We unload paper sacks from pallets in customers' plants, run the lines ourselves and pay for every repair. We need a floor-standing robot arm for this work, complete with its gripping head.

1. Sacks weigh up to 25 kg, measure about 600 x 400 mm and lie flat and tightly packed. Their tops are 0.3 to 2.0 m above the floor, and their centres up to 2.5 m from the arm's turning axis.
2. Loads shift in transit. The machine must find each sack and read its printed code, with no taught positions.
3. We will fit other tools later: rate the arm for 140 kg, tool included, at a reach of at least 2.9 m, with a flange to ISO 9409-1-100-6-M8.
4. Pallets and conveyors stand all round, so the arm must face every direction. It must also be able to turn a sack end for end.
5. One sack every 10 s, with a 120 degree swing between pallet and conveyor. Two shifts; gear units should last 20,000 h.
6. An emergency stop must not drop the sack. If a main axis overruns at full speed and load, mechanical stops must halt it.
7. The feet stay within 1.25 m square on drilled concrete. No lift over 1.5 t; our trucks' forks are 100 x 45 mm.
8. Our cabinet gives three-phase 400 V, 24 V DC, and Ethernet that carries 51 W to the load.
9. The halls are dry, but full of mineral dust and paper fibre.
10. After a motor or gear unit is changed, our mechanics must find the axis's zero again without new teaching.
11. We take 200 a year. This is a middle-priced machine: cost counts, but a stopped line costs more.
12. The maker is a general machine builder. Simple tooling and drilling jigs pay at this volume, hardened dies do not, and a small crew of fitters assembles.

# The design

**What the sack and the pallet ask**

A 25 kg sack pulls with 245 N. Tight packing leaves no gap for tines or side clamps, so I grip from above by suction. Paper leaks, so I want flow rather than deep vacuum: a side-channel blower with a relief valve at 25 kPa. I allow 8 kPa for losses in the line, an estimate still to be tested. One foam lip with a 240 mm bore then holds 17 kPa x 0.0452 m2 = 770 N, three times the sack. A 100 mm cup would hold 134 N and drop it.

Sideways, friction of 0.5 on the spare 525 N allows about 10 m/s2. I limit the loaded head to 5 m/s2, which at full reach means 70 degrees/s (1.22² x 3.2 = 4.8 m/s2).

**Arm, gantry or linkage**

A gantry that covers 2.9 m all round needs beams almost 6 m long and posts far outside a 1.25 m square. An arm stays inside it. Sacks lie flat, so the tool never has to tilt sideways, and five axes do: turn (A1), shoulder (A2), elbow (A3), wrist pitch (A5) and tool turn (A6). Parallel rods could keep the wrist level without a motor. But the link swings 135 degrees, which leaves a rod at best 22.5 degrees from dead centre, with 38% of its lever, and it adds dusty joints. I use a motor.

The link is 1,350 mm and the arm 1,240. The shoulder stands 330 mm out from A1, and the flange 280 ahead of the wrist axis. With the link at its lower limit, 5 degrees above level, and the arm level, the reach is 330 + 1,345 + 1,240 + 280 = 3,195 mm.

Height decides the pedestal. The lip hangs 650 mm below the wrist axis. With the base on the floor the shoulder is 645 mm up, and a sack at 2.0 m can be reached only 2.25 m out. A pedestal that raises the base by 695 mm gives 2.84 m there, and still 3.09 m at 0.3 m height. It is welded from square tube and plate, with 20 mm pads faced and drilled after welding. Eight M20 screws go through base, pad and top plate into nuts, so the pads' welds carry no bolt pull.

**Torque, axis by axis**

A1 to A3 share one motor (26 N m at stall, 65 peak) and the wrist axes another (8 and 20), so the operator stocks two kinds. The reducers are cycloidal units whose own bearings carry the joints. I take 85% efficiency.

- A1: 149.5:1 gives 3,300 N m, 8,250 at peak. There is no weight to hold. On an estimated 3,130 kg m2 the peak gives 2.6 rad/s2.
- A2: 221:1 gives 4,880 N m, but full load at full reach asks about 9,500. Instead of a motor twice the size I add a hydropneumatic cylinder between column and link. It pulls 22 kN on a 244 mm lever, 5,370 N m, and leaves 4,130 for the drive. If the cylinder loses its pressure, the motor's brake holds only 32 x 221 / 0.85 = 8,320 N m and the arm can sink, so A2 needs a stronger brake.
- A3: 201:1 gives 4,440 N m against about 3,800.
- A5: 121:1 gives 820 N m against about 770 in the worst pose. The reducer is rated for 1,225.
- A6: the reducer limits it to 490 N m. The axis is upright, and a sack has only 25 x 0.52 / 12 = 1.1 kg m2.

**Where iron pays and where it does not**

At 200 a year, sand patterns pay and the large links can be hollow castings. Base, column and link arm are ductile iron. In aluminium, a link of the same outline and stiffness would need walls of about 50 mm instead of 14 and weigh about a tenth more. The arm and the swing frame of the wrist hang far out and are A356-T6; in the arm's 11 mm walls, iron would weigh 2.6 times as much. Brackets, covers and most tool plates are laser cut, which needs no tooling.

**Turning past a full circle, and stopping there**

A fixed stop takes its own width out of the circle. So a dog on the column pushes a loose block along a curved channel in the base, 28 degrees each way, and A1 turns ±185 degrees. The block is also the crash absorber. An overrun at 125 degrees/s brings 0.5 x 3,130 x 2.18², or about 7.5 kJ. Aluminium honeycomb of 68 x 50 mm at 25 MPa folds at 85 kN, and 97 mm of it take 8.2 kJ. It is then renewed. This holds with the drive cut: a motor still pushing at its peak would add 2.7 kJ and crush the block solid. The block must therefore fold at more than 10.2 / 0.097 = 105 kN, with a margin for the estimated inertia, and dog and channel have to be worked out for that.

A2 and A3 have 50 mm polyurethane buffers, sized for the drives' peak torque, which presses on them with up to 64 kN. They can't absorb an overrun. At A2 the payload alone brings 2.3 kJ, and 64 kN over half a buffer's length is 1.3. A motor still pushing takes up the 64 kN by itself, so both axes need absorbers with more force as well as a longer stroke. They and their seats must be worked out for all that moves, its weight and that motor; they may cost some travel.

**Eyes, hoses and cables**

Fixed cameras would need a frame over every pallet place. I put a stereo camera, a projector and a code reader on a mast on the tool, where one set serves all places. They draw 29 W of the 51 available.

A hose looped freely round A6 would limit its turn, so vacuum and signals pass through a rotary union in the hollow axis. The mast is the real limit: with the head level it clears the arm over 210 degrees of A6, and the controller keeps it there. A filter ahead of the blower catches dust and fibre.

The head slides 25 mm upward on four sprung rods when it lands, and a switch reports this. The release valve stays shut without power, and the blower runs on through an emergency stop. If the mains fail, the blower stops and the sack will drop. The cell therefore needs a fence that stops a flying sack, with gates that stay locked without power but open from inside, and guarded openings for pallets and conveyors; it costs floor space.

Through A1 the cables stand in two conduits along the axis, 667 mm free. The full 185 degrees twist them by 277 degrees a metre, just what I allow a 6.5 mm cable. There is no margin at the ends of travel, so these cables are wear parts; each set comes out as a whole. How many swings they last must be tested before release; if too few, they need more free length or A1 less travel.

**Building it and mending it**

Column, A1 reducer and base are screwed together from below, then lowered onto two pins on the pedestal. The shoulder drive, link and counterbalance follow, then the arm, the wrist built on a bench, the head, and last cables and oil. Fork pockets of 120 x 72 mm go through the base.

Each reducer case has a notch, and the link opposite carries a gauge whose pin drops into it at a fixed angle. A diamond pin clocks the case to within 0.03 degrees at A1 to A3, or 1.7 mm at full reach.

**Against the brief**

The model below doesn't yet contain the changes I call for. The stops of A1 to A3, the brake of A2, the guarding against a dropped sack, the flange's outer register and the pallets' nearest distance all hold up its release.

- Sack positions: met at the outer edge, with 2.84 m at the top and 3.09 m at the bottom; missed close in. A low sack nearer than about 1.1 m is outside the joints' ranges, and the controller bars more folded poses, in which the head would touch column or arm. The nearest clear distance has to be worked out: can the pallets stand beyond it?
- Finding sacks and reading codes: to be tested.
- 140 kg at 2.9 m: the reach is met at 3,195 mm, the load not yet shown. A2 then works at 85% of its motor's rating, A5 at 94% in its worst pose. The assumed efficiency and the ratings of the gear units of A1 to A3 have to be confirmed. Both percentages take the load's centre at the flange; a full load that hangs well below it must be kept level. The flange itself is missed: it has the standard's screws, recess and dowel, but not its outer register. That must be added, and room for it found beside the carrier's screws: their heads reach in to 61 mm from the axis, and the register's edge lies at 62.5. The union's rotor also stands 98 mm out of it, so another tool needs a 58 mm hole, or the union comes out.
- Every direction: met, 370 degrees. End for end: met with the arm near level. A6 then has 210 degrees, so a half turn must start within 30 degrees of either end; a sack gripped in between would have to be set down and gripped again. The lip is round and can grip at any angle, so the controller turns the empty head to the right end first. No sack needs more than 180 degrees from there. To be tested where the arm slopes steeply, and where a taller stack beside the sack could catch the mast.
- 10 s a sack: to be tested. A loaded 120 degree swing takes about 2.5 s.
- 20,000 h: A5 comes to about 28,000 h at full load and 15 rpm, an estimate; the other gear units are to be confirmed.
- Sack held in an emergency stop: to be tested. The cabinet must keep the blower running, and the brakes must not jolt the sack with more than 10 m/s2. That has to be worked out for each axis first; where it is exceeded, the drives must slow the arm before they are cut.
- Overrun: A1 missed if its motor still pushes, and to be tested with the drive cut, where the block has only 9% to spare, on an estimated inertia. A2 and A3 missed.
- Feet: met, 1,094 mm square against 1,250. The load on their sixteen M16 anchors, also in an overrun, has to be worked out. The junction box overhangs the pedestal at the back, above the floor.
- Lifts: met, about 1.1 t against 1.5 for the robot without its 365 kg pedestal. The 100 x 45 mm forks fit the pockets.
- Supply: the voltages and the Ethernet power fit. The servo drives, brake outputs and stop circuit are not part of this design and must still go into the cabinet.
- Dust: to be tested. The guide rods still need wipers and the lenses covers.
- Finding zero again: to be tested.
- Making: no piece needs a hardened die; the fitters' hours have to be worked out.
- Price: not costed. It needs quotes for castings, motors and gear units.

design.py (build123d, millimetres) builds the pieces and their assembly, and ends with product, the parts list, where each made piece names the folder of its shop programs. Its other words: bodies: what moves as one, the first standing still; joins: how the copies of a body hold; joints: a tree, each at 0 in the pose drawn; stops: copies that meet at the end of a range; loops: pins that close a linkage; couples: gears, screws, belts and cables; followers: pushed along until they touch; springs: their two ends; order: each copy with the way it comes from, and how far; show: about six seconds of the product at work; stands: false if it is held, hung or bolted down; mounted: what a wall, door or bench holds; pushed: stays until it is moved on; carries: the load of its use; yearly: how many are made in a year; spec: the ratings, loads, sizes and flows of such a product; drives: what moves each axis; tools: tool points with their payload; unit: two parts of one bought reducer or screw; harnesses: wires and cables with their ends, holds and runs, cut to length. Part 1 of 4:

FILE: design.py
"""Five-axis palletizing robot on a pedestal, with a suction head, camera mast and blower for unloading sacks."""
import math
from bisect import bisect
from collections import defaultdict, namedtuple
from functools import cache
from itertools import accumulate

from build123d import *


# Axes. X runs forward along each link, Y to the robot's left.
SHOULDER_X, SHOULDER_Z = 330, 645
LINK_LENGTH, ARM_LENGTH = 1350, 1240
WRIST_X, WRIST_DROP = 280, 250
SWING, LEAN, RISE, TOOL_TURN = -88, 26.5, 3, -2

# Pedestal
PEDESTAL, PEDESTAL_HIGH, PLATE = 1000, 675, 20
LEG, RAIL, TUBE_WALL, TUBE_RADIUS, LOW_RAIL_Z = 140, 120, 5, 10, 227
LEG_LENGTH, RAIL_LENGTH, LEG_AT = PEDESTAL_HIGH - 2 * PLATE, PEDESTAL - 2 * LEG, (PEDESTAL - LEG) / 2
FOOT, FOOT_AT, ANCHOR_PITCH = 270, 412, 220
PAD_LONG, PAD_WIDE, PAD_RADIUS, BOLT_PITCH = 200, 110, 410, 120
BASE_NUT_HIGH = 20.3  # ISO 4033 M20, under the top plate

# Bought drives: sizes of catalogue units
Motor = namedtuple("Motor", "square length flange pilot circle screw shaft shaft_length key key_high end_screw seal")
MAIN = Motor(190, 260, 16, 180, 215, 12, 32, 58, 10, 3, 10, 52)  # IEC 60072 flange FF215, key DIN 6885, shaft seal 40 x 52 x 7
SMALL = Motor(115, 235, 11, 110, 130, 8, 19, 40, 6, 2.5, 6, 37)  # IEC 60072 flange FF130, key DIN 6885, shaft seal 27 x 37 x 7
MOTOR_SEAL_Z, MOTOR_SEAL_WIDE, OILWAY_D, PORT_DEEP = -3, 7, 5, 9
Reducer = namedtuple("Reducer", "d flange barrel high circle count screw carrier out_circle out_count out_screw sun hollow neck ratio motor notch ports sink rating", defaults=(0, ""))
R1 = Reducer(490, 47, 380, 110, 450, 24, 16, 330, 280, 16, 16, 150, 120, 45, 39, MAIN, 150, (240,), 17)
R2 = Reducer(395, 38, 330, 115, 362, 24, 16, 280, 230, 18, 16, 52, 0, 25, 221, MAIN, 90, (240, 15))
R3 = Reducer(325, 34, 275, 105, 300, 24, 12, 230, 185, 12, 16, 50, 0, 90, 201, MAIN, 270, (240, 30))  # filled through the lower plug up to the upper one, with the arm 15 degrees below level
R5 = Reducer(221, 22, 186, 80, 204, 18, 8, 150, 120, 12, 10, 32, 0, 95, 121, SMALL, 180, (300, 20),
             rating=", size RV-125N, 1225 N m rated, 3063 N m peak")
R6 = Reducer(240, 33, 196, 70, 218, 9, 8, 164, 138, 6, 10, 94, 68, 27, 19, SMALL, 180, (80,), 9)
Gears = namedtuple("Gears", "module pinion wheel width hub pinion_length screw")
G1, G6 = Gears(3, 24, 92, 28, 56, 54, 6), Gears(2, 20, 92, 18, 34, 89, 5)
Support = namedtuple("Support", "bore d wide at ring tight loose")
# 61907 C3, pressed up to two support rings at the teeth of the long A6 pinion. Its k5 seat takes about 11 of its 15 to 33 microns of clearance; the outer ring floats in H7
PINION_BEARING = Support(35, 55, 10, 26, 2.5, 0.008, 0.02)
BACKLASH, SPIGOT, SHAFT_SHOULDER, ECCENTRIC = 0.15, 6, 5, 1.5
PLAY = 0.06  # on the diameter, off every spigot and journal
FIXTURE_D = 8.5  # some blind threads are drilled on through, to hold the casting on the mill
STOCK, DRAFTED = 4, 8  # on cast faces that are machined; with the draft of an upright face
DRAFT = 0.04  # slope of a cast facet that stands along the pull

# Faces along each axis
A1_OUT_Z = 125
A1_SEAT_Z, A1_MOTOR_Z = A1_OUT_Z + R1.high, 335
A1_MOTOR_X = -G1.module * (G1.pinion + G1.wheel) / 2
A2_SEAT_Y, A3_SEAT_Y, A5_SEAT_Y = -45, -125, -60
A2_OUT_Y, A3_OUT_Y, A5_OUT_Y = A2_SEAT_Y - R2.high, A3_SEAT_Y - R3.high, A5_SEAT_Y - R5.high
FLANGE_D, FLANGE_THICK, FLANGE_SKIRT = 222, 18, 34
A6_SEAT_Z, WRIST_TOP_Z, A6_MOTOR_Z, A6_MOTOR_ANGLE = FLANGE_THICK + R6.high - WRIST_DROP, -100, -45, 160
A6_CENTRES = G6.module * (G6.pinion + G6.wheel) / 2
HUB_FLOOR, A5_FLOOR = 30, 22

# Counterbalance
BALANCER_Y, TAIL_X, TAIL_Z, LUG_X, LUG_Z = -205, -520, 605, 12, 255
PIN_D, PIN_IN, EYE_D, EYE_WIDE, EYE_GAP, PIN_BOLT, PIN_THREAD = 40, 45, 80, 50, 5, 16, 28

# Mastering: the sprung pin of a gauge on one link is pressed onto the reducer case of the other, and drops into its notch
# at A1 0, A2 -90, A3 90, A5 0 and A6 0 degrees
GAUGE, LONG_GAUGE, GAUGE_GAP, GAUGE_TRACK, NOTCH = 13, 67, 1, 5, 1.5
# A diamond pin between two screws clocks each case, and so its notch, to the casting (within 0.03 degrees at A1 to A3), and leaves the centring to the pilot
CASE_DOWEL_ANGLE, CASE_DOWEL_PLAY, CASE_DOWEL_PRESS, CASE_DOWEL_UNDER = 120, 0.02, 0.02, 0.08

# End stops of A2 and A3: the link arm presses a buffer squarely against a steel block (A2) or a cast lug (A3), 1.5 degrees past the range.
# The drives' peak torque gives up to 64 kN there
BUFFER_D, BUFFER_LONG, BUFFER_STUD, BUFFER_HIGH, BUFFER_INSET, STRIKER_GAP, STRIKER, STOP_LUG_HIGH = 50, 40, 20, 30, 6, 7, (44, 56), 57
BUFFER_SEAT = STRIKER[1] / 2 + 4 + BUFFER_LONG

# DIN 3015 pipe clamps, group 5, for conduit and hose
HOSE_D, CLAMP_HALF, CLAMP_PITCH, CLAMP_LONG, CLAMP_THICK, CLAMP_SINK, POST = 40, 29, 52, 71, 30, 16, 40

# O-rings at the pilots
REDUCER_CORD, MOTOR_CORD, GLAND = 2, 1.5, 1.4  # a chamfer of 1.4 cords squeezes the ring by 18% and is 80% full

# Metric screws: pitch, clearance hole, head and key of ISO 4762. All are class 12.9 and set with thread locker, which also seals the threads that open into a gear chamber
PITCH = {3: 0.5, 4: 0.7, 5: 0.8, 6: 1, 8: 1.25, 10: 1.5, 12: 1.75, 16: 2, 20: 2.5, 25: 1.5, 30: 1.5}
TAP_DRILL = {3: 2.5, 4: 3.3, 5: 4.2, 6: 5, 8: 6.8, 10: 8.5, 12: 10.2, 16: 14, 20: 17.5, 25: 23.5, 30: 28.5}
CLEAR = {3: 3.4, 4: 4.5, 5: 5.5, 6: 6.6, 8: 9, 10: 11, 12: 13.5, 16: 17.5, 20: 22}
HEAD = {3: (5.5, 2.5), 4: (7, 3), 5: (8.5, 4), 6: (10, 5), 8: (13, 6), 10: (16, 8), 12: (18, 10), 16: (24, 14), 20: (30, 17)}
ON = (Align.CENTER, Align.CENTER, Align.MIN)
UNDER = (Align.CENTER, Align.CENTER, Align.MAX)
CUT = Mode.SUBTRACT


# Sculpted bodies

def outline(x, y0, y1, z0, z1, n, mid, slope, side):
    """The outline across X at x: y0 to y1 wide at height mid, z0 to z1 high. n: 2 an ellipse, 3 full, 6 nearly square; (above, below) if they differ. Both halves lean in from mid by slope, the draft."""
    y, half, edges = (y0 + y1) / 2, (y1 - y0) / 2, []
    for high, power in zip((z1 - mid, z0 - mid), n if isinstance(n, tuple) else (n, n)):
        if abs(high) < 1e-6:
            edges.append(Edge.make_line((x, y1, mid), (x, y0, mid)))
            continue
        lean = min(slope * abs(high), 0.6 * half)
        turns = [k * math.pi / 400 for k in range(401)]
        rise = [abs(math.sin(t)) ** (2 / power) if 0 < k < 400 else 0 for k, t in enumerate(turns)]
        fine = [Vector(x, y + (half - lean * r) * math.copysign(abs(math.cos(t)) ** (2 / power), math.cos(t)), mid + high * r) for t, r in zip(turns, rise)]
        run = [0, *accumulate((b - a).length for a, b in zip(fine, fine[1:]))]
        spots = [(bisect(run, s := run[-1] * k / 12) - 1, s) for k in range(1, 12)]
        points = [fine[0], *(fine[i] + (fine[i + 1] - fine[i]) * ((s - run[i]) / (run[i + 1] - run[i])) for i, s in spots), fine[-1]]
        ways = [Vector(0, -lean, way * high).normalized() * (run[-1] / 12) for way in (1, -1)]
        edges.append(Edge.make_spline(points, ways, parameters=list(range(13)), scale=False))
    return Wire([edges[side < 0], Edge.make_line((x, y0, mid), (x, y1, mid))] if side else edges)


def rounded(s, depth, how):
    """Rows that close the end s over depth: a "dome", a barrel about "y" or "z" (which narrows at its tip, for draft), or "flat" with an edge of that radius."""
    x, y0, y1, z0, z1, n, mid = s
    y, out = (y0 + y1) / 2, []
    for f in (0.12, 0.2, 0.3, 0.4, 0.5, 0.6, 0.7, 0.8, 0.87, 0.93, 0.97, 0.99, 1):
        fy, fz = {"dome": (f, f), "y": (1, f), "z": (f, 1 - (1 - f) ** 4 * 1.3), "flat": (1, 1)}[how]
        edge = abs(depth) * (1 - f) * (how == "flat")
        out.append((x + depth * (1 - math.sqrt(1 - f * f)), y + (y0 - y) * fy + edge, y + (y1 - y) * fy - edge, mid + (z0 - mid) * fz + edge, mid + (z1 - mid) * fz - edge, n, mid))
    return out


def graded(rows, most=40):
    """Rows of sizes at even steps, on curves that pass through the given ones and never overshoot them: a loft through uneven sections bulges."""
    steps = [math.hypot(b[0] - a[0], max(abs(v - u) for u, v in zip(a[1:5], b[1:5]))) for a, b in zip(rows, rows[1:])]
    rates = [[(v - u) / h for u, v in zip(a, b)] for a, b, h in zip(rows, rows[1:], steps)]
    slopes = [rates[0], *([2 * p * q / (p + q) if p * q > 0 else 0 for p, q in zip(a, b)] for a, b in zip(rates, rates[1:])), rates[-1]]
    out, count = [], min(max(round(sum(steps) / 15), 20), most)
    for i in range(count):
        s, k = i * sum(steps) / (count - 1), 0
        while k < len(steps) - 1 and s > steps[k]:
            s, k = s - steps[k], k + 1
        t, h = s / steps[k], steps[k]
        out.append([(1 + 2 * t) * (1 - t) ** 2 * a + t * (1 - t) ** 2 * h * p + t * t * (3 - 2 * t) * b + t * t * (t - 1) * h * q for a, b, p, q in zip(rows[k], rows[k + 1], slopes[k], slopes[k + 1])])
    return out


def even(rows):
    return [(*r[:5], (r[5], r[6]), r[7]) for r in graded([(*r[:5], *(r[5] if isinstance(r[5], tuple) else (r[5], r[5])), r[6]) for r in rows])]


def laid(rows, wall, start, end, past):
    rows = [(*r[:5], r[5] if len(r) > 5 else 2.5, r[6] if len(r) > 6 else (r[3] + r[4]) / 2) for r in rows]
    if wall:
        slope = lambda k, i: (rows[min(k + 1, len(rows) - 1)][i] - rows[max(k - 1, 0)][i]) / (rows[min(k + 1, len(rows) - 1)][0] - rows[max(k - 1, 0)][0])
        rows = [(r[0], *(r[i] + wall * math.hypot(1, slope(k, i)) * (1 if i % 2 else -1) for i in range(1, 5)), *r[5:]) for k, r in enumerate(rows)]
    for way, how in ((1, start), (-1, end)):
        first, rest = (rows[0], rows[1:]) if way > 0 else (rows[-1], rows[-2::-1])
        first = (first[0] + way * (wall if how else -past * bool(wall)), *first[1:])
        rows = ((rounded(first, way * max(how[0] - wall, 1), how[1]) if how else [first]) + rest)[::way]
    return even(rows)


def body(rows, wall=0.0, start=None, end=None, side=0, past=1.0, draft=1.5, at=Plane.XY):
    """A smooth solid along X through rows (x, y0, y1, z0, z1, n, mid); n and mid may be left off; mid = z0 (a flat bottom) is for solid bodies with square or dome ends only.
    start, end: (depth, "dome", "y", "z" or "flat") closes that end inside the first or last x, round or with an edge radius, and the next row lies further in than depth; None cuts it square and leaves it open.
    With wall: the room inside, which runs past an open end. side: 1 or -1 gives only what lies above or below mid; a room then reaches 1 past it, so that a half shell is the one less the other. at: where X, Y and Z lie."""
    rows = [(*r[:6], r[6] - side * bool(wall)) for r in laid(rows, wall, start, end, past)]
    near = [(rows[max(k - 1, 0)], rows[min(k + 1, len(rows) - 1)]) for k in range(len(rows))]
    steep = [min(math.hypot(1, max(abs(b[1] - a[1]), abs(b[2] - a[2])) / (b[0] - a[0])), 4) for a, b in near]
    return Solid.make_loft([at * outline(*r, math.tan(math.radians(draft)) * s, side) for r, s in zip(rows, steep)])


def softened(corners):
    """A closed outline through corners (x, y, z, blend). Each is rounded from that far along both its sides, or from as far as they allow."""
    points, blends, edges = [Vector(c[:3]) for c in corners], [c[3] for c in corners], []

    def leaves(k, to):
        side = points[to] - points[k]
        return points[k] + side.normalized() * blends[k] * min(1, 0.9 * side.length / (blends[k] + blends[to] or 1))

    for k in range(-1, len(corners) - 1):
        if blends[k]:
            edges.append(Edge.make_bezier(leaves(k, k - 1), points[k], leaves(k, k + 1)))
        edges.append(Edge.make_line(leaves(k, k + 1), leaves(k + 1, k)))
    return Wire(edges)


def faceted(rows, corners, sections=28):
    """A solid of flowing facets with rounded creases. corners: the section that a row of sizes stands for."""
    return Solid.make_loft([softened(corners(*row)) for row in graded(rows, sections)])


def bevelled(rows, at=Plane.XY):
    """A core along X through rows (x, y0, y1, z0, z1, bevel) of eight-sided sections."""
    corners = lambda x, y0, y1, z0, z1, b: [(x, y, z) for y, z in ((y0 + b, z0), (y1 - b, z0), (y1, z0 + b), (y1, z1 - b), (y1 - b, z1), (y0 + b, z1), (y0, z1 - b), (y0, z0 + b))]
    return Solid.make_loft([at * Wire.make_polygon(corners(*row)) for row in rows], ruled=True)


# Features. Each lies on a face whose normal points out of the metal.

Spot = namedtuple("Spot", "name face at d stock core", defaults=(STOCK + 1, 0))  # a round face; core: what is open before
Flat = namedtuple("Flat", "name face at long wide stock corner", defaults=(STOCK + 1, 10))  # a rectangular face; corner: the cutter's radius
Bore = namedtuple("Bore", "name face at d depth core lead", defaults=(0, 0.8))  # a seat with its lead-in
Lead = namedtuple("Lead", "name face at d lead")  # the chamfer of a seat that is bored from the other side
Drill = namedtuple("Drill", "name face at d depth")
Ream = namedtuple("Ream", "name face at d depth through", defaults=(True,))
Tap = namedtuple("Tap", "name face at d depth through fine", defaults=(False, 0))  # fine: the pitch, if it is not the usual one
CENTRE = [(0, 0)]


def top(z, x=0, y=0):
    return Plane((x, y, z), (1, 0, 0), (0, 0, 1))


def bottom(z, x=0, y=0):
    return Plane((x, y, z), (1, 0, 0), (0, 0, -1))


def left(y, x=0, z=0):
    return Plane((x, y, z), (1, 0, 0), (0, 1, 0))


def right(y, x=0, z=0):
    return Plane((x, y, z), (1, 0, 0), (0, -1, 0))


def front(x, y=0, z=0):
    return Plane((x, y, z), (0, 1, 0), (1, 0, 0))


def back(x, y=0, z=0):
    return Plane((x, y, z), (0, -1, 0), (-1, 0, 0))


def polar(radius, angle, x=0, y=0):
    return x + radius * math.cos(math.radians(angle)), y + radius * math.sin(math.radians(angle))


def ring(d, count, start=None):
    """Points on a pitch circle, half a step off the X axis unless start is given."""
    return [polar(d / 2, (180 / count if start is None else start) + k * 360 / count) for k in range(count)]


def grid(long, wide, x=0, y=0):
    """The corners of a rectangle, or two points if one side is 0."""
    return sorted({(x + i * long / 2, y + j * wide / 2) for i in (-1, 1) for j in (-1, 1)})


def spots(face, points):
    return [(face.location if isinstance(face, Plane) else face) * Pos(*p) for p in points]


def drill_depth(hole):
    """How deep the full diameter of the drill goes."""
    return hole.depth + (3 * PITCH[hole.d] if isinstance(hole, Tap) and not hole.through else 0)


def turned(*profile, at=Plane.XY, blend=0, mode=Mode.ADD):
    """Revolves a profile of (radius, height) about the normal of a face."""
    with BuildSketch(Plane.XZ) as half:
        Polygon(*profile, align=None)
        if blend:
            fillet([v for v in half.vertices() if v.X > 0.01], blend)
    add(at.location * revolve(half.sketch, Axis.Z, mode=Mode.PRIVATE), mode=mode)


def rod(face, d, length, at=CENTRE, mode=Mode.ADD):
    """Cylinders that stand on a face, or go into it if the length is negative."""
    with Locations(*spots(face, at)):
        Cylinder(d / 2, abs(length), align=ON if length > 0 else UNDER, mode=mode)


def boss(face, d, length, at=CENTRE, draft=6):
    """Cast bosses that widen from a face back into the wall."""
    with Locations(*spots(face, at)):
        Cone(d / 2 + length * math.tan(math.radians(draft)), d / 2, length, align=UNDER)


def oblong(face, long, wide, radius=0, at=CENTRE):
    with BuildSketch(face) as sketch:
        with Locations(*at):
            RectangleRounded(long, wide, radius) if radius else Rectangle(long, wide)
    return sketch.sketch


def shape(face, corners, radius=0):
    with BuildSketch(face) as sketch:
        Polygon(*corners, align=None)
        if radius:
            fillet(sketch.vertices(), radius)
    return sketch.sketch


def block(face, long, wide, high, radius=0, at=CENTRE, draft=0, mode=Mode.ADD):
    """Blocks that stand on a face, or go into it if the height is negative; with draft they narrow away from it."""
    less = 2 * abs(high) * math.tan(math.radians(draft))
    for point in at:
        if draft:
            loft([oblong(face, long, wide, radius, [point]), oblong(face.offset(high), long - less, wide - less, radius, [point])], ruled=True, mode=mode)
        else:
            extrude(oblong(face, long, wide, radius, [point]), high, dir=face.z_dir, mode=mode)


def machine(features):
    """Cuts faces, seats and holes in the piece that is being built."""
    with BuildPart(mode=Mode.PRIVATE) as chips:
        for f in features:
            if isinstance(f, Spot):
                rod(f.face, f.d, f.stock, f.at)
            elif isinstance(f, Flat):
                block(f.face, f.long, f.wide, f.stock, f.corner, f.at)
            elif not isinstance(f, Lead):
                rod(f.face, f.d, -f.depth, f.at)
            if isinstance(f, Tap) and not f.through:
                rod(f.face, TAP_DRILL[f.d], -drill_depth(f), f.at)
            if isinstance(f, (Bore, Lead)) and f.lead:
                with Locations(*spots(f.face, f.at)):
                    Cone(f.d / 2 - f.lead, f.d / 2 + f.lead, 2 * f.lead, align=UNDER)
    add(chips.part, mode=CUT)


def case_dowel(r):
    """Place and diameter of the dowel of a reducer's case; half of its length is pressed into the casting."""
    return ring(r.circle, 1, CASE_DOWEL_ANGLE), *((10, 28) if r.motor is MAIN else (6, 20))


def case_seat(r, face, core, stock=STOCK + 1):
    """Where the case of a reducer is screwed on."""
    at, d, length = case_dowel(r)
    return [Spot("reducer face", face, CENTRE, r.d + 24, stock, core), Bore("reducer pilot", face, CENTRE, r.barrel, SPIGOT + 2, core, GLAND * REDUCER_CORD),
            Ream("reducer dowel", face, at, d, length / 2 + 1, False), Tap("reducer screws", face, ring(r.circle, r.count), r.screw, 2 * r.screw + 2)]


def carrier_seat(r, face, far_face, floor, core, stock=STOCK + 1):
    """Where the carrier of a reducer is screwed on: a pilot on one side of the floor, screw heads on the other."""
    rim, screws = face.offset(SPIGOT - 1), ring(r.out_circle, r.out_count)
    return [Spot("hub rim", rim, CENTRE, r.carrier + 50, stock, core), Bore("carrier pilot", rim, CENTRE, r.carrier, SPIGOT - 1, core),
            Drill("carrier screws", face, screws, CLEAR[r.out_screw], floor + STOCK + 1), Spot("screw seats", far_face, screws, HEAD[r.out_screw][0] + 6)]


def motor_bore(r, face, start, core):
    """The motor's pilot, bored through from the reducer's side so that the two run in line."""
    return Bore("motor bore", face.offset(-start), CENTRE, r.motor.pilot, r.neck + 1 - start, core, 0)


def motor_seat(m, face, core=0):
    """Without a core, the pilot is already bored through."""
    lead = GLAND * MOTOR_CORD
    return [Bore("motor pilot", face, CENTRE, m.pilot, 5, core, lead) if core else Lead("motor pilot", face, CENTRE, m.pilot, lead),
            Tap("motor screws", face, ring(m.circle, 4), m.screw, 1.5 * m.screw + 4)]


def stop_frames(seat, radius, angles):
    """For each end of a range, given as (angle of the striker, side of the lug): a plane on the seat under the middle of the buffer's foot."""
    return [(Plane(seat.location * Rot(0, 0, angle) * Pos(radius - BUFFER_INSET, side * BUFFER_SEAT)), side) for angle, side in angles]


def buffer_seats(stops):
    return [Plane(at.location * (right if side > 0 else left)(0, 0, BUFFER_HIGH).location) for at, side in stops]


def stop_cuts(stops):
    return [*[Flat("buffer seats", at, [(-2, -19 * side)], 90, 38, STOP_LUG_HIGH + 1) for at, side in stops],
            *[Tap("buffer studs", face, CENTRE, 10, BUFFER_STUD + 3) for face in buffer_seats(stops)]]


STOP_LUG, STOP_EAR = [(-27, -4), (29, -4), (29, 20), (-22, 56), (-52, 56)], [(-84, -34), (2, -34), (34, -8), (34, 27), (-16, 66), (-120, 84)]


def stop_body(at, side, corners, levels, mode=Mode.ADD):
    """A lug or the ear under it, lofted through (height, share of its size)."""
    loft([shape(at.offset(high), [(share * u, side * (20 + share * (v - 20))) for u, v in corners][::side], 7) for high, share in levels], ruled=True, mode=mode)


def sector(z, inner, outer, angle, radius=0):
    """Part of a ring about Z, that far to each side of -X."""
    with BuildSketch(top(z)) as band:
        Circle(outer)
        Circle(inner, mode=CUT)
        Polygon((0, 0), polar(3 * outer, 180 - angle), polar(3 * outer, 180 + angle), align=None, mode=Mode.INTERSECT)
        if radius:
            fillet(band.vertices(), radius)
    return band.sketch


# Base. Its rear is +Y.
BASE, BASE_CORNER, BASE_WAIST, BASE_FOOT, BASE_TOP = 754, 265, 325, 30, 180
FORK_X, FORK_Z, FORK_WIDE, FORK_HIGH = 273, 122, 120, 72
BOX_Y, BOX_WINDOW_Z, BOX_WINDOW, BOX_SCREWS = 335, 54, (140, 66), grid(190, 50, 0, -28)
STOP_RADIUS, SLOT, PASSAGE_WIDE, PASSAGE_STEP, TRACK_ANGLE, SLOT_CORNER = 300, (265, 345), 36, 6, 44, 8.5
CHANNEL, CHANNEL_ANGLE, CHANNEL_TOP, KEEPER_SCREWS = (251, 365), 54, 231, [polar(355, 180 + a) for a in range(-44, 45, 22)]
PASSAGE = (STOP_RADIUS - PASSAGE_WIDE / 2, STOP_RADIUS + PASSAGE_WIDE / 2)
A1_GAUGE = Plane(Rot(0, 0, 270 - R1.notch) * front(R1.d / 2 + GAUGE, 0, A1_SEAT_Z - R1.flange + GAUGE_TRACK).location)
BASE_BOLTS = [polar(s * BOLT_PITCH / 2, a + 90, *polar(PAD_RADIUS, a)) for a in range(45, 360, 90) for s in (-1, 1)]
BASE_PINS, BASE_PIN_D, BASE_PIN_PRESS = ring(2 * PAD_RADIUS, 2, 45), 16, 0.04
BASE_CUTS = [
    Flat("feet", bottom(0), CENTRE, BASE + 10, BASE + 10),
    *carrier_seat(R1, top(A1_OUT_Z), bottom(A1_OUT_Z - HUB_FLOOR), HUB_FLOOR, 190),
    Spot("bolt seats", top(BASE_FOOT), BASE_BOLTS, 42), Drill("bolt holes", top(BASE_FOOT), BASE_BOLTS, CLEAR[20], BASE_FOOT),
    Ream("pin holes", top(BASE_FOOT + STOCK), BASE_PINS, BASE_PIN_D + 0.05, BASE_FOOT + STOCK),
    Flat("channel rim", top(CHANNEL_TOP), [(-257, 0)], 240, 620), Tap("keeper screws", top(CHANNEL_TOP), KEEPER_SCREWS, 6, 14), Tap("gauge", A1_GAUGE, CENTRE, 8, 12, True),
    Flat("box face", left(BOX_Y, 0, BOX_WINDOW_Z), CENTRE, 270, 190, STOCK + 1.4), Tap("box screws", left(BOX_Y, 0, BOX_WINDOW_Z), BOX_SCREWS, 8, 16)]


def lozenge(z, long, end, middle):
    half = [(long, -end), (long, end), (150, middle)]
    return shape(top(z), [(150, -middle), *half, (-150, middle), *[(-x, -y) for x, y in half]], 35)


@cache
def base_skin():
    edge = BASE / 2
    quarter = [(edge, BASE_CORNER), (BASE_CORNER, edge), (225, edge), (160, BASE_WAIST)]
    half = quarter + [(-x, y) for x, y in quarter[::-1]]
    corners = half + [(-x, -y) for x, y in half]
    with BuildPart() as saddle:  # carries both fork pockets
        loft([lozenge(20, 372, 190, 265), lozenge(BASE_TOP + STOCK, 348, 115, 185)], ruled=True)
        fillet(saddle.edges().group_by(Axis.Z)[-1], 14)
    with BuildPart() as base:
        loft([shape(top(-STOCK), corners, 25), shape(top(BASE_FOOT + STOCK), [(0.995 * x, 0.995 * y) for x, y in corners], 25)], ruled=True)
        turned((0, 5), (326, 5), (280, 80), (250, BASE_TOP + 2), (0, BASE_TOP + 2), blend=10)
        add(saddle.part)
        block(top(-STOCK, 0, BOX_Y + STOCK + 1 - 70), 236, 140, 139, 12, draft=1.1)
        extrude(sector(CHANNEL_TOP + STOCK, *CHANNEL, CHANNEL_ANGLE, 10), CHANNEL_TOP + STOCK - FORK_Z - FORK_HIGH / 2, dir=(0, 0, -1))  # channel of the A1 stop
        extrude(sector(BASE_TOP + 1, 235, CHANNEL[0] + 12, CHANNEL_ANGLE - 1), 20, dir=(0, 0, -1))
        block(A1_GAUGE, 28, 54, -9, 4, [(0, -17)])
    return base.part


@cache
def base_rooms():
    with BuildPart() as rooms:
        turned((0, -40), (330, -40), (262, 78), (258, A1_OUT_Z - HUB_FLOOR - STOCK), (0, A1_OUT_Z - HUB_FLOOR - STOCK), blend=6)
        block(top(-40), 396, 596, 140, 110, draft=2, mode=Mode.INTERSECT)
        block(top(-40), 130, 300, 108, 30, grid(2 * FORK_X + 8, 0), draft=5)
        block(left(200, 0, BOX_WINDOW_Z), *BOX_WINDOW, 190, 10)
        rod(top(80), 196, 60)
        extrude(sector(BASE_TOP + STOCK, SLOT[0] + STOCK, SLOT[1] - STOCK, TRACK_ANGLE - 1, 8), 60, dir=(0, 0, 1))
        turned((0, A1_OUT_Z + SPIGOT + STOCK - 1), (195, A1_OUT_Z + SPIGOT + STOCK - 1), (198, BASE_TOP + 50), (0, BASE_TOP + 50))
        for side in (-1, 1):  # fork pockets, with mouths that flare toward the middle
            loft([oblong(left(y, side * (FORK_X - flare / 2), FORK_Z), FORK_WIDE + flare, FORK_HIGH, 16) for y, flare in ((-330, 85), (-140, 0), (140, 0), (330, 85))], ruled=True)
    return rooms.part


def stop_ways():
    """The slot that the stop block slides in, and the dog's passage through both of its end walls."""
    return sector(BASE_TOP, *SLOT, TRACK_ANGLE, SLOT_CORNER), sector(BASE_TOP + PASSAGE_STEP, *PASSAGE, CHANNEL_ANGLE + 3, 11)


def make_base():
    with BuildPart() as base:
        add(base_skin())
        add(base_rooms(), mode=CUT)
        for track in stop_ways():
            extrude(track, CHANNEL_TOP - BASE_TOP + 2 * STOCK, dir=(0, 0, 1), mode=CUT)
        machine(BASE_CUTS)
    return base.part


# Rotating column
UPRIGHT = Plane((0, 0, 0), (0, 0, 1), (0, 1, 0))  # rows run up Z: z, x0, x1, y0, y1
RIM_Y, RIM_SLANT, CHEEK_TAPER = 148, (0.25, 0.26), 0.12  # the flat rim of the motor well falls back toward the front and the top
# Neck and shoulder in one sweep: z, rear, front, right side, left side under A2, blend on the left, blend on the right
TRUNK = [(275, -30, 222, -180, 128, 200, 200), (330, -10, 266, -165, 156, 150, 170), (380, 20, 352, -114, 180, 105, 160), (430, 55, 430, -54, 194, 72, 110),
         (480, 85, 483, -38, 191, 50, 60), (540, 106, 522, -28, 175, 36, 30), (600, 115, 541, -24, 160, 30, 20), (645, 117, 544, -24, 148, 28, 20),
         (699, 124, 536, -24, 134, 28, 20), (749, 146, 515, -24, 121, 28, 20), (792, 179, 481, -24, 110, 32, 20), (825, 224, 437, -24, 88, 42, 20),
         (846, 275, 385, -24, 50, 42, 20), (852, 308, 352, -24, 24, 30, 20)]
NECK_ROOM = [(305, 105, 176, -70, 80, 28), (335, 106, 236, -118, 156, 62), (380, 110, 312, -80, 156, 62), (425, 118, 384, -32, 166, 66), (452, 124, 418, -18, 166, 68)]  # z, x0, x1, y0, y1, bevel
HIP_ROOM = [(350, 100, 170, 120, 172, 14), (385, 104, 215, 120, 190, 22), (430, 122, 235, 120, 204, 24), (462, 130, 215, 146, 206, 22)]  # in the swelling behind the well
TAIL = [(TAIL_X - 62, -84, -22, 545, 665, 4), (-440, -34, 74, 452, 662, 4), (-330, 86, 176, 324, 608, 4), (-200, 124, 202, 284, 544, 4),
        (-60, 130, 208, 280, 494, 4), (60, 150, 200, 285, 490, 4), (190, 128, 174, 350, 560, 4)]
TAIL_WALL, TAIL_ROOM = 26, [(-425, 700), (-425, 345), (-260, 300), (-150, 305), (-100, 348), (-20, 352), (-20, 700)]  # a cored box, which the counterbalance's 22 kN stress to 130 MPa at most
WELL = [(A2_SEAT_Y + R2.neck - 3, 0, 0, 155, 155), (25, 0.3, -2, 168, 163), (75, 0.7, -8, 172, 165), (118, 1, -12, 160, 161), (RIM_Y - 4, 1, -12, 153, 158)]  # y, share of the slant, drop, radii
MOUTH = [WELL[-1], (RIM_Y + 10, 1, -12, 161, 166)]
WELL_PAD, FIXTURE_EAR = 244, [polar(236, 165)]  # the ear holds the column on the mill
DOG_Y, DOG_Z, DOG_SCREWS, DOG_WIDE, DOG_SUNK, DOG_LIP = 242, 292, grid(0, 68), 60, 28, 40
ROOF_Z, TUBE_D, TUBE_SEAL_D, TUBE_SEAL_WIDE = 315, 110, 130, 12  # shaft seal DIN 3760 in the roof of the gear chamber
A1_SCREWS = ring(R1.circle, R1.count)
A1_BLIND = [A1_SCREWS[k] for k in range(13, 19)]  # under the root of the tail and the dog's pad
A1_THROUGH = [p for p in A1_SCREWS if p not in A1_BLIND]
SCALLOPS = [-math.degrees(math.atan2(y, x)) for x, y in A1_THROUGH] + [205.5]  # the last widens one, so that the motor's pad ends in no feather edge
SHELF_Y, SHELF_X, SHELF_Z, SHELF_SCREWS = 156, -165, 565, grid(110, 0)  # seat of the blower stand
A1_MOTOR = top(A1_MOTOR_Z, A1_MOTOR_X)
COLUMN_CLAMP, OUTRIGGER_SCREWS, A1_OIL_PORT = top(A1_MOTOR_Z, -20, -128), grid(0, 50, 0, -17), [(-58, 6)]
A2_SEAT, A2_MOTOR = right(A2_SEAT_Y, SHOULDER_X, SHOULDER_Z), left(A2_SEAT_Y + R2.neck, SHOULDER_X, SHOULDER_Z)
TAIL_FACE = right(BALANCER_Y + EYE_WIDE / 2 + EYE_GAP, TAIL_X, TAIL_Z)
CROWN = top(SHOULDER_Z + 198, SHOULDER_X)
COLUMN_CUTS = [
    Flat("crown", CROWN, CENTRE, 180, 124),  # the column stands on it while its foot is milled
    *case_seat(R1, bottom(A1_SEAT_Z), 360)[:3], Tap("reducer screws", bottom(A1_SEAT_Z), A1_THROUGH, R1.screw, 30, True),
    Tap("reducer screws", bottom(A1_SEAT_Z), A1_BLIND, R1.screw, 28),
    Flat("motor face", A1_MOTOR, CENTRE, 196, 196), *motor_seat(MAIN, A1_MOTOR, 82)[:1],
    Tap("motor screws", A1_MOTOR, ring(MAIN.circle, 4)[1:3], MAIN.screw, 20), Tap("motor screws", A1_MOTOR, ring(MAIN.circle, 4)[::3], MAIN.screw, 20, True),
    Drill("foot fixture", A1_MOTOR, ring(MAIN.circle, 4), FIXTURE_D, 70), Drill("shoulder fixture", A2_SEAT, FIXTURE_EAR, FIXTURE_D, 70),
    Drill("shoulder fixture", TAIL_FACE, CENTRE, FIXTURE_D, PIN_IN + PIN_THREAD),
    Bore("seal seat", bottom(ROOF_Z), CENTRE, TUBE_SEAL_D, TUBE_SEAL_WIDE + 2, 112),
    Flat("outrigger pad", COLUMN_CLAMP, [(-14, -28)], 118, 112, 3 * STOCK), Tap("outrigger screws", COLUMN_CLAMP, OUTRIGGER_SCREWS, 8, 14), Tap("oil port", COLUMN_CLAMP, A1_OIL_PORT, 8, 21, True),
    Flat("blower pad", top(SHELF_Z, SHELF_X, SHELF_Y), CENTRE, 170, 70), Tap("blower screws", top(SHELF_Z, SHELF_X, SHELF_Y), SHELF_SCREWS, 12, 26),
    *case_seat(R2, A2_SEAT, 312, DRAFTED), motor_bore(R2, A2_SEAT, SPIGOT + 2, 162),
    Spot("tail face", TAIL_FACE, CENTRE, 100), Bore("pin seat", TAIL_FACE, CENTRE, PIN_D, PIN_IN, 30), Tap("pin bolt", TAIL_FACE.offset(-PIN_IN), CENTRE, PIN_BOLT, PIN_THREAD, True),
    Spot("A2 motor face", A2_MOTOR, CENTRE, WELL_PAD, core=162), *motor_seat(MAIN, A2_MOTOR)[:1], Tap("A2 motor screws", A2_MOTOR, ring(MAIN.circle, 4), MAIN.screw, 17, True),
    Flat("dog slot", left(DOG_Y, 0, DOG_Z), CENTRE, DOG_WIDE, 150, DOG_SUNK + 1), Tap("dog screws", left(DOG_Y, 0, DOG_Z), DOG_SCREWS, 20, 35)]


def ovals(rows):
    """Sections about A2 that tip over more and more toward the rim."""
    sections = []
    for y, share, drop, along, high in rows:
        normal = Vector(RIM_SLANT[0] * share, 1, RIM_SLANT[1] * share)
        with BuildSketch(Plane((SHOULDER_X, y, SHOULDER_Z + drop), (0, -normal.Z, 1), normal)) as oval:
            with BuildLine():
                for start in range(0, 360, 90):
                    add(Edge.make_ellipse(high + 0.01, along, start_angle=start, end_angle=start + 90))
            make_face()
        sections.append(oval.sketch)
    return sections


def trunk_corners(z, rear, nose, right_y, left_y, left_blend, right_blend):
    slant = RIM_SLANT[0]
    ahead, behind = ((left_y - slant * (x - SHOULDER_X)) / (1 + side * slant * CHEEK_TAPER) for x, side in ((nose, -1), (rear, 1)))
    return [(nose, 0, z, 0), (nose - CHEEK_TAPER * ahead, ahead, z, left_blend), (rear + CHEEK_TAPER * behind, behind, z, left_blend),
            (rear, 0, z, 0), (rear - DRAFT * right_y, right_y, z, right_blend), (nose + DRAFT * right_y, right_y, z, right_blend)]


@cache
def column_skin():
    with BuildPart() as column:
        turned((0, A1_SEAT_Z - STOCK), (R1.d / 2 + 3, A1_SEAT_Z - STOCK), (R1.d / 2 + 1, 268), (228, 296), (195, A1_MOTOR_Z + 2), (0, A1_MOTOR_Z + 2))
        add(faceted(TRUNK, trunk_corners))
        turned((0, STOCK), (199, STOCK), (201, -55), (0, -55), at=A2_SEAT)
        boss(A2_SEAT.offset(-17), 76, 28, [polar(220, 165)])
        add(body(TAIL, start=(58, "y")))
        extrude(shape(top(A1_MOTOR_Z - 1), [(-150, 80), (-150, 150), (-276, 150), (-262, 112), (-262, 80)], 8), 30, dir=(0, 0, -1))  # web from the tail to the motor's pad
        boss(TAIL_FACE.offset(STOCK), 84, 125, draft=3)
        block(top(A1_MOTOR_Z + STOCK, A1_MOTOR_X), 194, 194, -62, 18)
        block(COLUMN_CLAMP.offset(STOCK), 80, 90, -60, 10, [(0, -20)])
        block(top(SHELF_Z + STOCK, SHELF_X, SHELF_Y), 160, 46, -110, 16, draft=-1)
        block(left(DOG_Y + DOG_SUNK, 0, DOG_Z + 2), DOG_WIDE + 2 * DOG_LIP, 106, -86, 10, draft=-2)
        block(right(-254, 0, 282), 100, 84, -66, 10, draft=-3)  # for the rating plate
        for side in (-1, 1):
            split(bisect_by=CROWN.offset(STOCK).rotated((side * 1.1, 0, 0)), keep=Keep.BOTTOM)
    return column.part


@cache
def column_rooms():
    with BuildPart() as rooms:
        add(bevelled(NECK_ROOM, UPRIGHT))
        add(bevelled(HIP_ROOM, UPRIGHT))
        turned((0, 190), (184, 190), (182, 270), (160, ROOF_Z), (59, ROOF_Z), (59, A1_MOTOR_Z + STOCK), (91, A1_MOTOR_Z + STOCK), (114, 545), (0, 545))  # gear chamber and cable well
        rod(TAIL_FACE.offset(-PIN_IN - PIN_THREAD), 40, -160)
        add(bevelled([(*r[:5], 0.3 * (r[2] - r[1])) for r in laid(TAIL, TAIL_WALL, None, None, 0)[4:32:2]]) & extrude(shape(right(0), TAIL_ROOM, 20), 250, both=True, mode=Mode.PRIVATE))
        rod(bottom(420, -240, 159), 24, 150)  # prints of the tail's core
        rod(top(440, -50, 170), 20, 70)
        rod(TAIL_FACE.offset(STOCK - PIN_IN), PIN_D - 2 * STOCK, PIN_IN + 10)
        block(left(DOG_Y - 48, 0, DOG_Z), 56, 22, 82, 10)  # pocket in the dog's pad
        rod(top(250, A1_MOTOR_X), 84, 130)
        loft([oblong(top(z, x, y), long, 54, 22) for z, x, y, long in ((280, 70, 122, 100), (345, 100, 132, 100), (412, 134, 120, 70))], ruled=True)  # pocket in the root of the tail
        with BuildSketch(top(A1_SEAT_Z + 30)):  # scallops where the reducer's screws run out
            with Locations(*[Rot(0, 0, angle) * Pos(R1.circle / 2 + 13, 0) for angle in SCALLOPS]):
                SlotOverall(48, 20)
        extrude(amount=44)
        block(front(40, 74, 522), 134, 106, 220, 30)  # air window of the motor well
    return rooms.part


@cache
def motor_well():
    with BuildPart() as well:
        loft(ovals(WELL))
        loft(ovals(MOUTH), ruled=True)
        extrude(ovals(MOUTH)[-1], 80, dir=(0, 1, 0))
        turned((0, STOCK), (WELL_PAD / 2 - 3, STOCK), (WELL_PAD / 2 - 1, -10), (0, -10), at=A2_MOTOR, mode=CUT)
        turned((0, 40), (158, 40), (159, -SPIGOT - 2.5), (84, -SPIGOT - 2.5), (84, -40), (0, -40), at=A2_SEAT)
    return well.part


def make_column():
    with BuildPart() as column:
        add(column_skin())
        add(motor_well(), mode=CUT)
        add(column_rooms(), mode=CUT)
        machine(COLUMN_CUTS)
    return column.part


# Link arm. +Z is its back.
# An octagonal beam: x, outer side, inner side, half its depth, then width and depth of the outer and of the inner bevels
LINK = [(-150, -192, -170, 112, 6, 10, 6, 10), (-105, -222, -168, 156, 24, 30, 10, 16), (-45, -284, -167, 184, 56, 62, 14, 22), (30, -352, -166, 194, 78, 84, 20, 32),
        (120, -392, -166, 188, 84, 88, 36, 54), (290, -428, -174, 166, 84, 80, 68, 76), (450, -448, -195, 148, 82, 72, 74, 72), (620, -457, -216, 135, 80, 64, 74, 66),
        (870, -455, -232, 122, 72, 54, 70, 58), (1100, -444, -238, 120, 66, 52, 58, 50), (1250, -418, -234, 145, 62, 58, 36, 34), (1350, -378, -232, 166, 56, 58, 20, 20),
        (1430, -334, -232, 146, 40, 46, 14, 16), (1482, -298, -233, 102, 22, 30, 10, 14), (1507, -280, -234, 56, 14, 18, 8, 10), (1516, -270, -236, 22, 10, 8, 7, 6)]
LINK_HUB_D = 400
LINK_FOOT = [(LINK_HUB_D / 2, 24), (178, 52), (0, 52)]  # the disc round A2, from the carrier's face outward
LINK_WALL, LINK_CREASE, LINK_MOUTHS = 14, 7, ((0, A2_OUT_Y, R2, 140), (LINK_LENGTH, A3_OUT_Y, R3, 116))
HUB_RELIEF, RELIEF_DEEP, LINK_EARTH, LINK_CLAMP_X = 130, 12, [(20, 0)], 74
A3_BUFFER_RADIUS, LINK_VENT = 205, left(-230, 890)
A2_GAUGE, A3_GAUGE = front(R2.barrel / 2 + LONG_GAUGE, A2_OUT_Y + SPIGOT + 5 + GAUGE_TRACK), back(LINK_LENGTH - R3.d / 2 - LONG_GAUGE, A3_SEAT_Y - R3.flange + GAUGE_TRACK)
COWL_HIGH, COWL_BORE, COWL_ANGLE = R2.high - R2.flange - R2.screw - STRIKER_GAP, R2.barrel + 8, 130  # it passes just over the screws of the A2 reducer
STRIKER_X, STRIKER_TIP, STRIKER_ROOT, STRIKER_PAD = LINK_LENGTH - A3_BUFFER_RADIUS, A3_SEAT_Y - STRIKER_GAP, -259, 130
FILTER_X, FILTER_FACE_Y, FILTER_SCREWS = 545, -460, grid(110, 70)
HOSE_PAD = right(-454, 980, 50)
LUG_FACE = right(BALANCER_Y - EYE_WIDE / 2 - EYE_GAP - PIN_IN, LUG_X, LUG_Z)
LUG_SEAT = left(LUG_FACE.origin.Y + PIN_IN, LUG_X, LUG_Z)
LUG = [(80, 40, 240, 62), (270, 14, 104, 53), (292, LUG_X, 72, 51), (303, LUG_X, 32, 49)]  # z, x, length, thickness
LOW_HUB, HIGH_HUB = right(A2_OUT_Y - HUB_FLOOR), right(A3_OUT_Y - HUB_FLOOR, LINK_LENGTH)
LINK_CUTS = [
    *carrier_seat(R2, left(A2_OUT_Y), LOW_HUB, HUB_FLOOR, HUB_RELIEF - 6, DRAFTED), *carrier_seat(R3, left(A3_OUT_Y, LINK_LENGTH), HIGH_HUB, HUB_FLOOR, HUB_RELIEF - 6, DRAFTED),
    Flat("clamp pad", LOW_HUB, [(40, 0)], 106, 82), Tap("clamp screws", LOW_HUB, grid(0, CLAMP_PITCH, LINK_CLAMP_X), 6, 14),
    Drill("hub fixture", LOW_HUB, grid(0, 52), FIXTURE_D, HUB_FLOOR - RELIEF_DEEP),  # holds the casting on the mill
    Tap("earth post", LOW_HUB, LINK_EARTH, 6, HUB_FLOOR - RELIEF_DEEP, True),
    Spot("bracket pad", HIGH_HUB, CENTRE, 130), Tap("bracket screws", HIGH_HUB, grid(40, 0), 8, HUB_FLOOR - RELIEF_DEEP, True),
    Flat("filter pad", right(FILTER_FACE_Y, FILTER_X), CENTRE, 170, 130), Tap("filter screws", right(FILTER_FACE_Y, FILTER_X), FILTER_SCREWS, 8, 12),
    Flat("hose pad", HOSE_PAD, [(0, -12)], 64, 124), Tap("hose clamp screws", HOSE_PAD, grid(0, CLAMP_PITCH), 6, 11),
    Spot("lug face", LUG_FACE, CENTRE, 70, DRAFTED), Bore("pin seat", LUG_FACE, CENTRE, PIN_D, PIN_IN + 4), Spot("collar seat", LUG_SEAT, CENTRE, EYE_D + 2 * EYE_GAP, DRAFTED),
    *[Tap("gauges", face, CENTRE, 8, depth, True) for face, depth in ((A2_GAUGE, 64), (A3_GAUGE, 50))], Drill("vent", LINK_VENT, CENTRE, 25, LINK_WALL + 6)]

def link_corners(x, outer, inner, half, outer_wide, outer_deep, inner_wide, inner_deep, crease=LINK_CREASE):
    back_half = [(outer + DRAFT * (half - outer_deep), half - outer_deep), (outer + outer_wide + DRAFT * half, half), (inner - inner_wide - DRAFT * half, half), (inner - DRAFT * (half - inner_deep), half - inner_deep)]
    return [(x, outer, 0, 0), *[(x, y, z, crease) for y, z in back_half], (x, inner, 0, 0), *[(x, y, -z, crease) for y, z in back_half[::-1]]]


def link_hollow(rows):
    """The same rows, a wall further in."""
    return [(r[0], r[1] + LINK_WALL * math.hypot(1, (b[1] - a[1]) / (b[0] - a[0])), r[2] - LINK_WALL, r[3] - LINK_WALL, *(bevel - LINK_WALL / 2 for bevel in r[4:]), 0)
            for a, r, b in zip(rows, rows[1:], rows[2:])]


def link_hub():
    """The foot, with a cowl over the front of the A2 reducer; the cowl's two ends strike the buffers."""
    face, half, far = right(A2_OUT_Y), BUFFER_SEAT - BUFFER_LONG, LINK_HUB_D
    heel = polar(half, -COWL_ANGLE - 90)
    with BuildPart(mode=Mode.PRIVATE) as hub:
        turned((0, 0), (COWL_BORE / 2, 0), (COWL_BORE / 2 + 1, -COWL_HIGH), (LINK_HUB_D / 2 - 2, -COWL_HIGH), *LINK_FOOT, at=face, blend=3)
        extrude(shape(face.offset(-4), [(0, half), (far, half), (0, far), (-far, 0), polar(far, -COWL_ANGLE, *heel), heel]), COWL_HIGH, dir=(0, 1, 0), mode=CUT)
    return hub.part


@cache
def link_skin():
    with BuildPart() as link:
        add(faceted(LINK, link_corners))
        add(link_hub())
        for x, y, r, mouth in LINK_MOUTHS:
            boss(left(y + SPIGOT + STOCK - 1, x), r.carrier + 40, 42, draft=12)
        block(left(STRIKER_TIP, STRIKER_X), *STRIKER, STRIKER_ROOT - STRIKER_TIP, 14, draft=-4)  # meets the buffers of A3
        block(left(A2_GAUGE.origin.Y + 12, A2_GAUGE.origin.X - 25), 44, 26, -50, 8, draft=-4)  # boss of the A2 gauge
        block(right(FILTER_FACE_Y - STOCK, FILTER_X), 140, 100, -34, 14, draft=-10)
        block(HOSE_PAD.offset(STOCK), 44, 104, -52, 20, [(0, -12)], draft=-10)
        loft([oblong(top(z, x, LUG_FACE.origin.Y + 21), long, thick, 14) for z, x, long, thick in LUG], ruled=True)
    return link.part


@cache
def link_rooms():
    with BuildPart() as rooms:
        add(faceted(link_hollow(LINK[2:13]), link_corners))
        turned((0, 0), (STRIKER_PAD / 2, 0), (STRIKER_PAD / 2 + 30, 30), (0, 30), at=left(STRIKER_ROOT, STRIKER_X), mode=CUT)
        for x, y, r, mouth in LINK_MOUTHS:
            floor = right(y - HUB_FLOOR - STOCK, x)
            rod(floor.offset(-1), r.carrier + 50, -60, mode=CUT)
            turned((0, 0), (mouth, 0), (mouth + 12, 240), (0, 240), at=floor, blend=6)
            turned((0, 0), (HUB_RELIEF / 2, 0), (HUB_RELIEF / 2 + 4, 70), (0, 70), at=left(y - RELIEF_DEEP, x), blend=6)
    return rooms.part


def make_link_arm():
    with BuildPart() as link:
        add(link_skin())
        add(link_rooms(), mode=CUT)
        machine(LINK_CUTS)
    return link.part


# Arm. Like the swing frame it comes from the foundry in temper T6 (yield 185 MPa, shear 170): its M12 threads strip at 118 kN and the M8 at 49, against preloads of 73 and 32
ARM = [(-178, -116, -50, -22, 22, 3), (-167, -120, -46, -62, 62, 4), (-137, -121, -42, -114, 114, 5), (-80, -122, -36, -159, 159, 6), (0, -122, -22, -178, 178, 6),
       (110, -122, 2, -174, 174, 7), (230, -123, 10, -162, 162, 8), (360, -160, -4, -146, 146, 8), (500, -178, -24, -131, 131, 8), (750, -180, -58, -111, 111, 8),
       (1000, -180, -84, -102, 102, 8), (1110, -181, -100, -104, 104, 6), (1240, -182, -120, -112, 112, 6), (1300, -181, -126, -95, 95, 5),
       (1335, -180, -130, -60, 60, 4), (1352, -174, -136, -16, 16, 3)]
ARM_WALL, ARM_SIDE_Y = 11, -186
ARM_CLAMPS, ARM_PORTS, PORT_D, COVER_D, COVER_SCREWS = [(640, 0), (920, 0)], [(500, 0), (780, 0)], 90, 136, 116
CAP_D, CAP_SCREWS, A5_POCKET = 192, 172, 150
ARM_ROOM_END = ARM_LENGTH - R5.d / 2 - 34  # leaves a wall behind the recess of the A5 reducer
A3_SEAT, A3_MOTOR, ARM_SIDE = right(A3_SEAT_Y), left(A3_SEAT_Y + R3.neck), right(ARM_SIDE_Y)
A3_STOPS = stop_frames(A3_SEAT, A3_BUFFER_RADIUS, ((-23.5, 1), (178.5, -1)))
A5_GAUGE, GAUGE_POST = back(ARM_LENGTH - R5.d / 2 - GAUGE, A5_SEAT_Y - R5.flange + GAUGE_TRACK), (70, 26, -9, 4, [(25, 0)])
TIE_SEATS, TIE_HIGH = [top(180, 15, -72), top(159, 290, -72), top(128, 570, -108)], 6
ARM_CUTS = [
    *[Tap("tie mount", face, CENTRE, 6, 17, True) for face in TIE_SEATS],
    *case_seat(R3, A3_SEAT, 230, DRAFTED), motor_bore(R3, A3_SEAT, 60, 150), *stop_cuts(A3_STOPS), Tap("gauge", A5_GAUGE, CENTRE, 8, 10, True),
    Flat("cover and clamp pads", ARM_SIDE, [(880, 0)], 930, CAP_D + 12, DRAFTED),
    Tap("clamp screws", ARM_SIDE, [p for at in ARM_CLAMPS for p in grid(0, CLAMP_PITCH, *at)], 6, 12),
    Tap("cover screws", ARM_SIDE, [(x + u, v) for x, d in [(ARM_PORTS[0][0], COVER_SCREWS), (ARM_PORTS[1][0], COVER_SCREWS), (ARM_LENGTH, CAP_SCREWS)] for u, v in ring(d, 4)], 6, 11),
    Spot("motor face", A3_MOTOR, CENTRE, 256, core=150), *motor_seat(MAIN, A3_MOTOR), Drill("fixture", A3_MOTOR, ring(MAIN.circle, 4), FIXTURE_D, 32),
    *carrier_seat(R5, left(A5_OUT_Y, ARM_LENGTH), right(A5_OUT_Y - A5_FLOOR, ARM_LENGTH), A5_FLOOR, 0)]


@cache
def arm_skin():
    with BuildPart() as arm:
        add(body(ARM))
        boss(A3_SEAT.offset(STOCK), R3.d + 8, 40, draft=10)
        for at, side in A3_STOPS:
            stop_body(at, side, STOP_EAR, ((STOCK - 1, 0.97), (-58, 1.03)))
            stop_body(at, side, STOP_LUG, ((0, 1.04), (STOP_LUG_HIGH, 0.98)))
        block(A5_GAUGE, *GAUGE_POST)
        boss(A3_MOTOR.offset(STOCK + 2), 254, 26, draft=10)  # pad under the whole of the motor's flange
        for face in TIE_SEATS:
            boss(face, 22, 8, draft=10)
        for at, d in ((ARM_CLAMPS, 80), (ARM_PORTS, COVER_D), ([(ARM_LENGTH, 0)], CAP_D)):
            boss(ARM_SIDE.offset(STOCK), d, 20, at, 15)
    return arm.part


@cache
def arm_rooms():
    with BuildPart() as rooms:
        add(body(ARM[4:12], ARM_WALL))
        split(bisect_by=front(ARM_ROOM_END), keep=Keep.BOTTOM)
        turned((80, 5), (168, 5), (164, -34), (145, -40), (145, -80), (80, -80), at=A3_SEAT, mode=CUT)  # ring behind the reducer, and the wall that shuts its chamber
        turned((80, 60), (156, 60), (146, -14), (125, -28), (80, -28), at=A3_MOTOR, mode=CUT)  # wall behind the motor
        stop_body(*A3_STOPS[0], STOP_EAR, ((0, 1), (-28, 0.9)), CUT)
        turned((0, 60), (128, 60), (132, -61), (78, -61), (78, -150), (0, -150), at=A3_SEAT, blend=4)
        turned((0, STOCK), (132, STOCK), (146, 90), (0, 90), at=A3_MOTOR, blend=4)
        rod(ARM_SIDE.offset(50), PORT_D, -90, ARM_PORTS)
        turned((0, 0), (R5.d / 2 + 8, 0), (R5.d / 2 + 20, 80), (0, 80), at=left(A5_OUT_Y + SPIGOT + STOCK - 1, ARM_LENGTH), blend=4)
        turned((0, 0), (A5_POCKET / 2, 0), (A5_POCKET / 2 + 3, 80), (0, 80), at=right(A5_OUT_Y - A5_FLOOR - STOCK, ARM_LENGTH), blend=3)
        block(A5_GAUGE, *GAUGE_POST, mode=CUT)
    return rooms.part


def make_arm():
    with BuildPart() as arm:
        add(arm_skin())
        add(arm_rooms(), mode=CUT)
        machine(ARM_CUTS)
    return arm.part


# Swing frame of the wrist. A cast wall at the head of its hollow web parts two oil chambers: A5 is filled to the upper plug of its case, A6 to the top of its wheel, 8 mm under the shaft seal
A5_SEAT, A5_MOTOR = right(A5_SEAT_Y), left(A5_SEAT_Y + R5.neck)
A6_SEAT, WRIST_TOP = bottom(A6_SEAT_Z, WRIST_X), top(WRIST_TOP_Z, WRIST_X)
A6_MOTOR = top(A6_MOTOR_Z, *polar(A6_CENTRES, A6_MOTOR_ANGLE, WRIST_X))
UNION_D, UNION_PILOT, UNION_SCREWS, WRIST_BRACKET_SCREWS = 56, 68, [(42, -27), (30, 40)], grid(44, 0, 0, -106)
UNION_Z, A6_ROOF_Z, UNION_SEAL_D, UNION_SEAL_WIDE = -95, -112, 80, 8
UNION_FACE, A6_ROOF = top(UNION_Z, WRIST_X), bottom(A6_ROOF_Z, WRIST_X)
OIL_PORTS = [(-40, -56), (18, 66)]
DRUM_D, DRUM_EDGE, APRON_Z, APRON_BORE, DRUM_BLEND = 260, 12, A6_SEAT_Z - R6.flange, R6.d + 4, 10  # the drum reaches down over the case of the A6 reducer
# The haunch rises from the drum to the A6 motor and sweeps back into the A5 hub: z, heel, rear of the motor's seat, left side, right side, flank, nose, blend
HAUNCH = [(APRON_Z - STOCK, 118, 140, 127, -62, 50, 262, 44), (-165, 86, 114, 124, -60, 44, 256, 42), (-130, 48, 104, 119, -57, 34, 249, 38),
          (-96, 4, 103, 113, -54, 28, 242, 32), (-70, -22, 105, 109, -52, 25, 239, 28), (A6_MOTOR_Z + STOCK, -36, 108, 105, -50, 24, 237, 24)]
WEB_ROOM = [(30, -32, 4, -60, -28, 3), (80, -32, 14, -108, -56, 3), (135, -32, 40, -132, -88, 3)]
A5_HUB_D, A5_MOUTH_D, A5_ROOM_D, OIL_WALL = R5.d + 7, R5.barrel - 16, 140, 14
SWING_CUTS = [
    Flat("underside", bottom(APRON_Z, WRIST_X), [(-12, 0)], 310, 280, corner=25), Spot("reducer face", A6_SEAT, CENTRE, APRON_BORE - 3 * STOCK, core=186),
    Bore("apron", bottom(APRON_Z, WRIST_X), CENTRE, APRON_BORE, R6.flange, APRON_BORE - 2 * STOCK, 0),
    *case_seat(R6, A6_SEAT, 186)[1:], Bore("gear chamber", A6_SEAT.offset(-SPIGOT - 2), CENTRE, 193, 42, 186, 0),
    Bore("seal seat", A6_ROOF, CENTRE, UNION_SEAL_D, UNION_SEAL_WIDE, 58), Bore("union bore", A6_ROOF, CENTRE, UNION_PILOT, UNION_Z - A6_ROOF_Z + STOCK + 1, 58, 0),
    Flat("motor face", A6_MOTOR, CENTRE, 140, 150, corner=25), *motor_seat(SMALL, A6_MOTOR, 48), Bore("bearing seat", A6_MOTOR.offset(-5), CENTRE, PINION_BEARING.d + PINION_BEARING.loose, 66, 48, 1),
    Flat("union face", UNION_FACE, [(12.5, 8)], 100, 92), Lead("union seat", UNION_FACE, CENTRE, UNION_PILOT, 0.5), Tap("union screws", UNION_FACE, UNION_SCREWS, 5, 11),
    Flat("bracket pad", WRIST_TOP, [(0, -108)], 84, 64), Tap("bracket screws", WRIST_TOP, WRIST_BRACKET_SCREWS, 6, 14),
    Spot("oil port seats", WRIST_TOP, OIL_PORTS, 20), Tap("oil ports", WRIST_TOP, OIL_PORTS, 8, 12, True),
    *case_seat(R5, A5_SEAT, 84), motor_bore(R5, A5_SEAT, 62, 84), Spot("motor face", A5_MOTOR, CENTRE, 176, core=84), *motor_seat(SMALL, A5_MOTOR)]


def haunch_corners(z, heel, rear, left_y, right_y, flank, nose, blend):
    return [(nose, left_y, z, blend), (rear, left_y, z, blend), (rear, flank + blend - 24, z, blend), (heel, flank - blend / 2, z, blend), (heel, right_y, z, blend), (nose, right_y + 18, z, blend)]


@cache
def swing_skin():
    with BuildPart() as frame:
        turned((0, APRON_Z - STOCK), (DRUM_D / 2 + 1, APRON_Z - STOCK), (DRUM_D / 2 - 2, WRIST_TOP_Z + STOCK), (0, WRIST_TOP_Z + STOCK), at=top(0, WRIST_X).rotated((0, 0, 180)))
        fillet(frame.edges().group_by(Axis.Z)[-1], DRUM_EDGE)
        drum, haunch = frame.part, faceted(HAUNCH, haunch_corners, 7)
        add(haunch)
        fillet([e for e in new_edges(drum, haunch, combined=frame.part) if e.center().Z > APRON_Z - STOCK + 0.1], DRUM_BLEND)
        turned((0, STOCK), (A5_HUB_D / 2 - 2, STOCK), (A5_HUB_D / 2, -24), (86, -62), (80, -R5.neck - STOCK), (0, -R5.neck - STOCK), at=A5_SEAT, blend=4)
        block(UNION_FACE.offset(STOCK), 106, 88, -7, 10, [(8, 8)], draft=-8)
    return frame.part
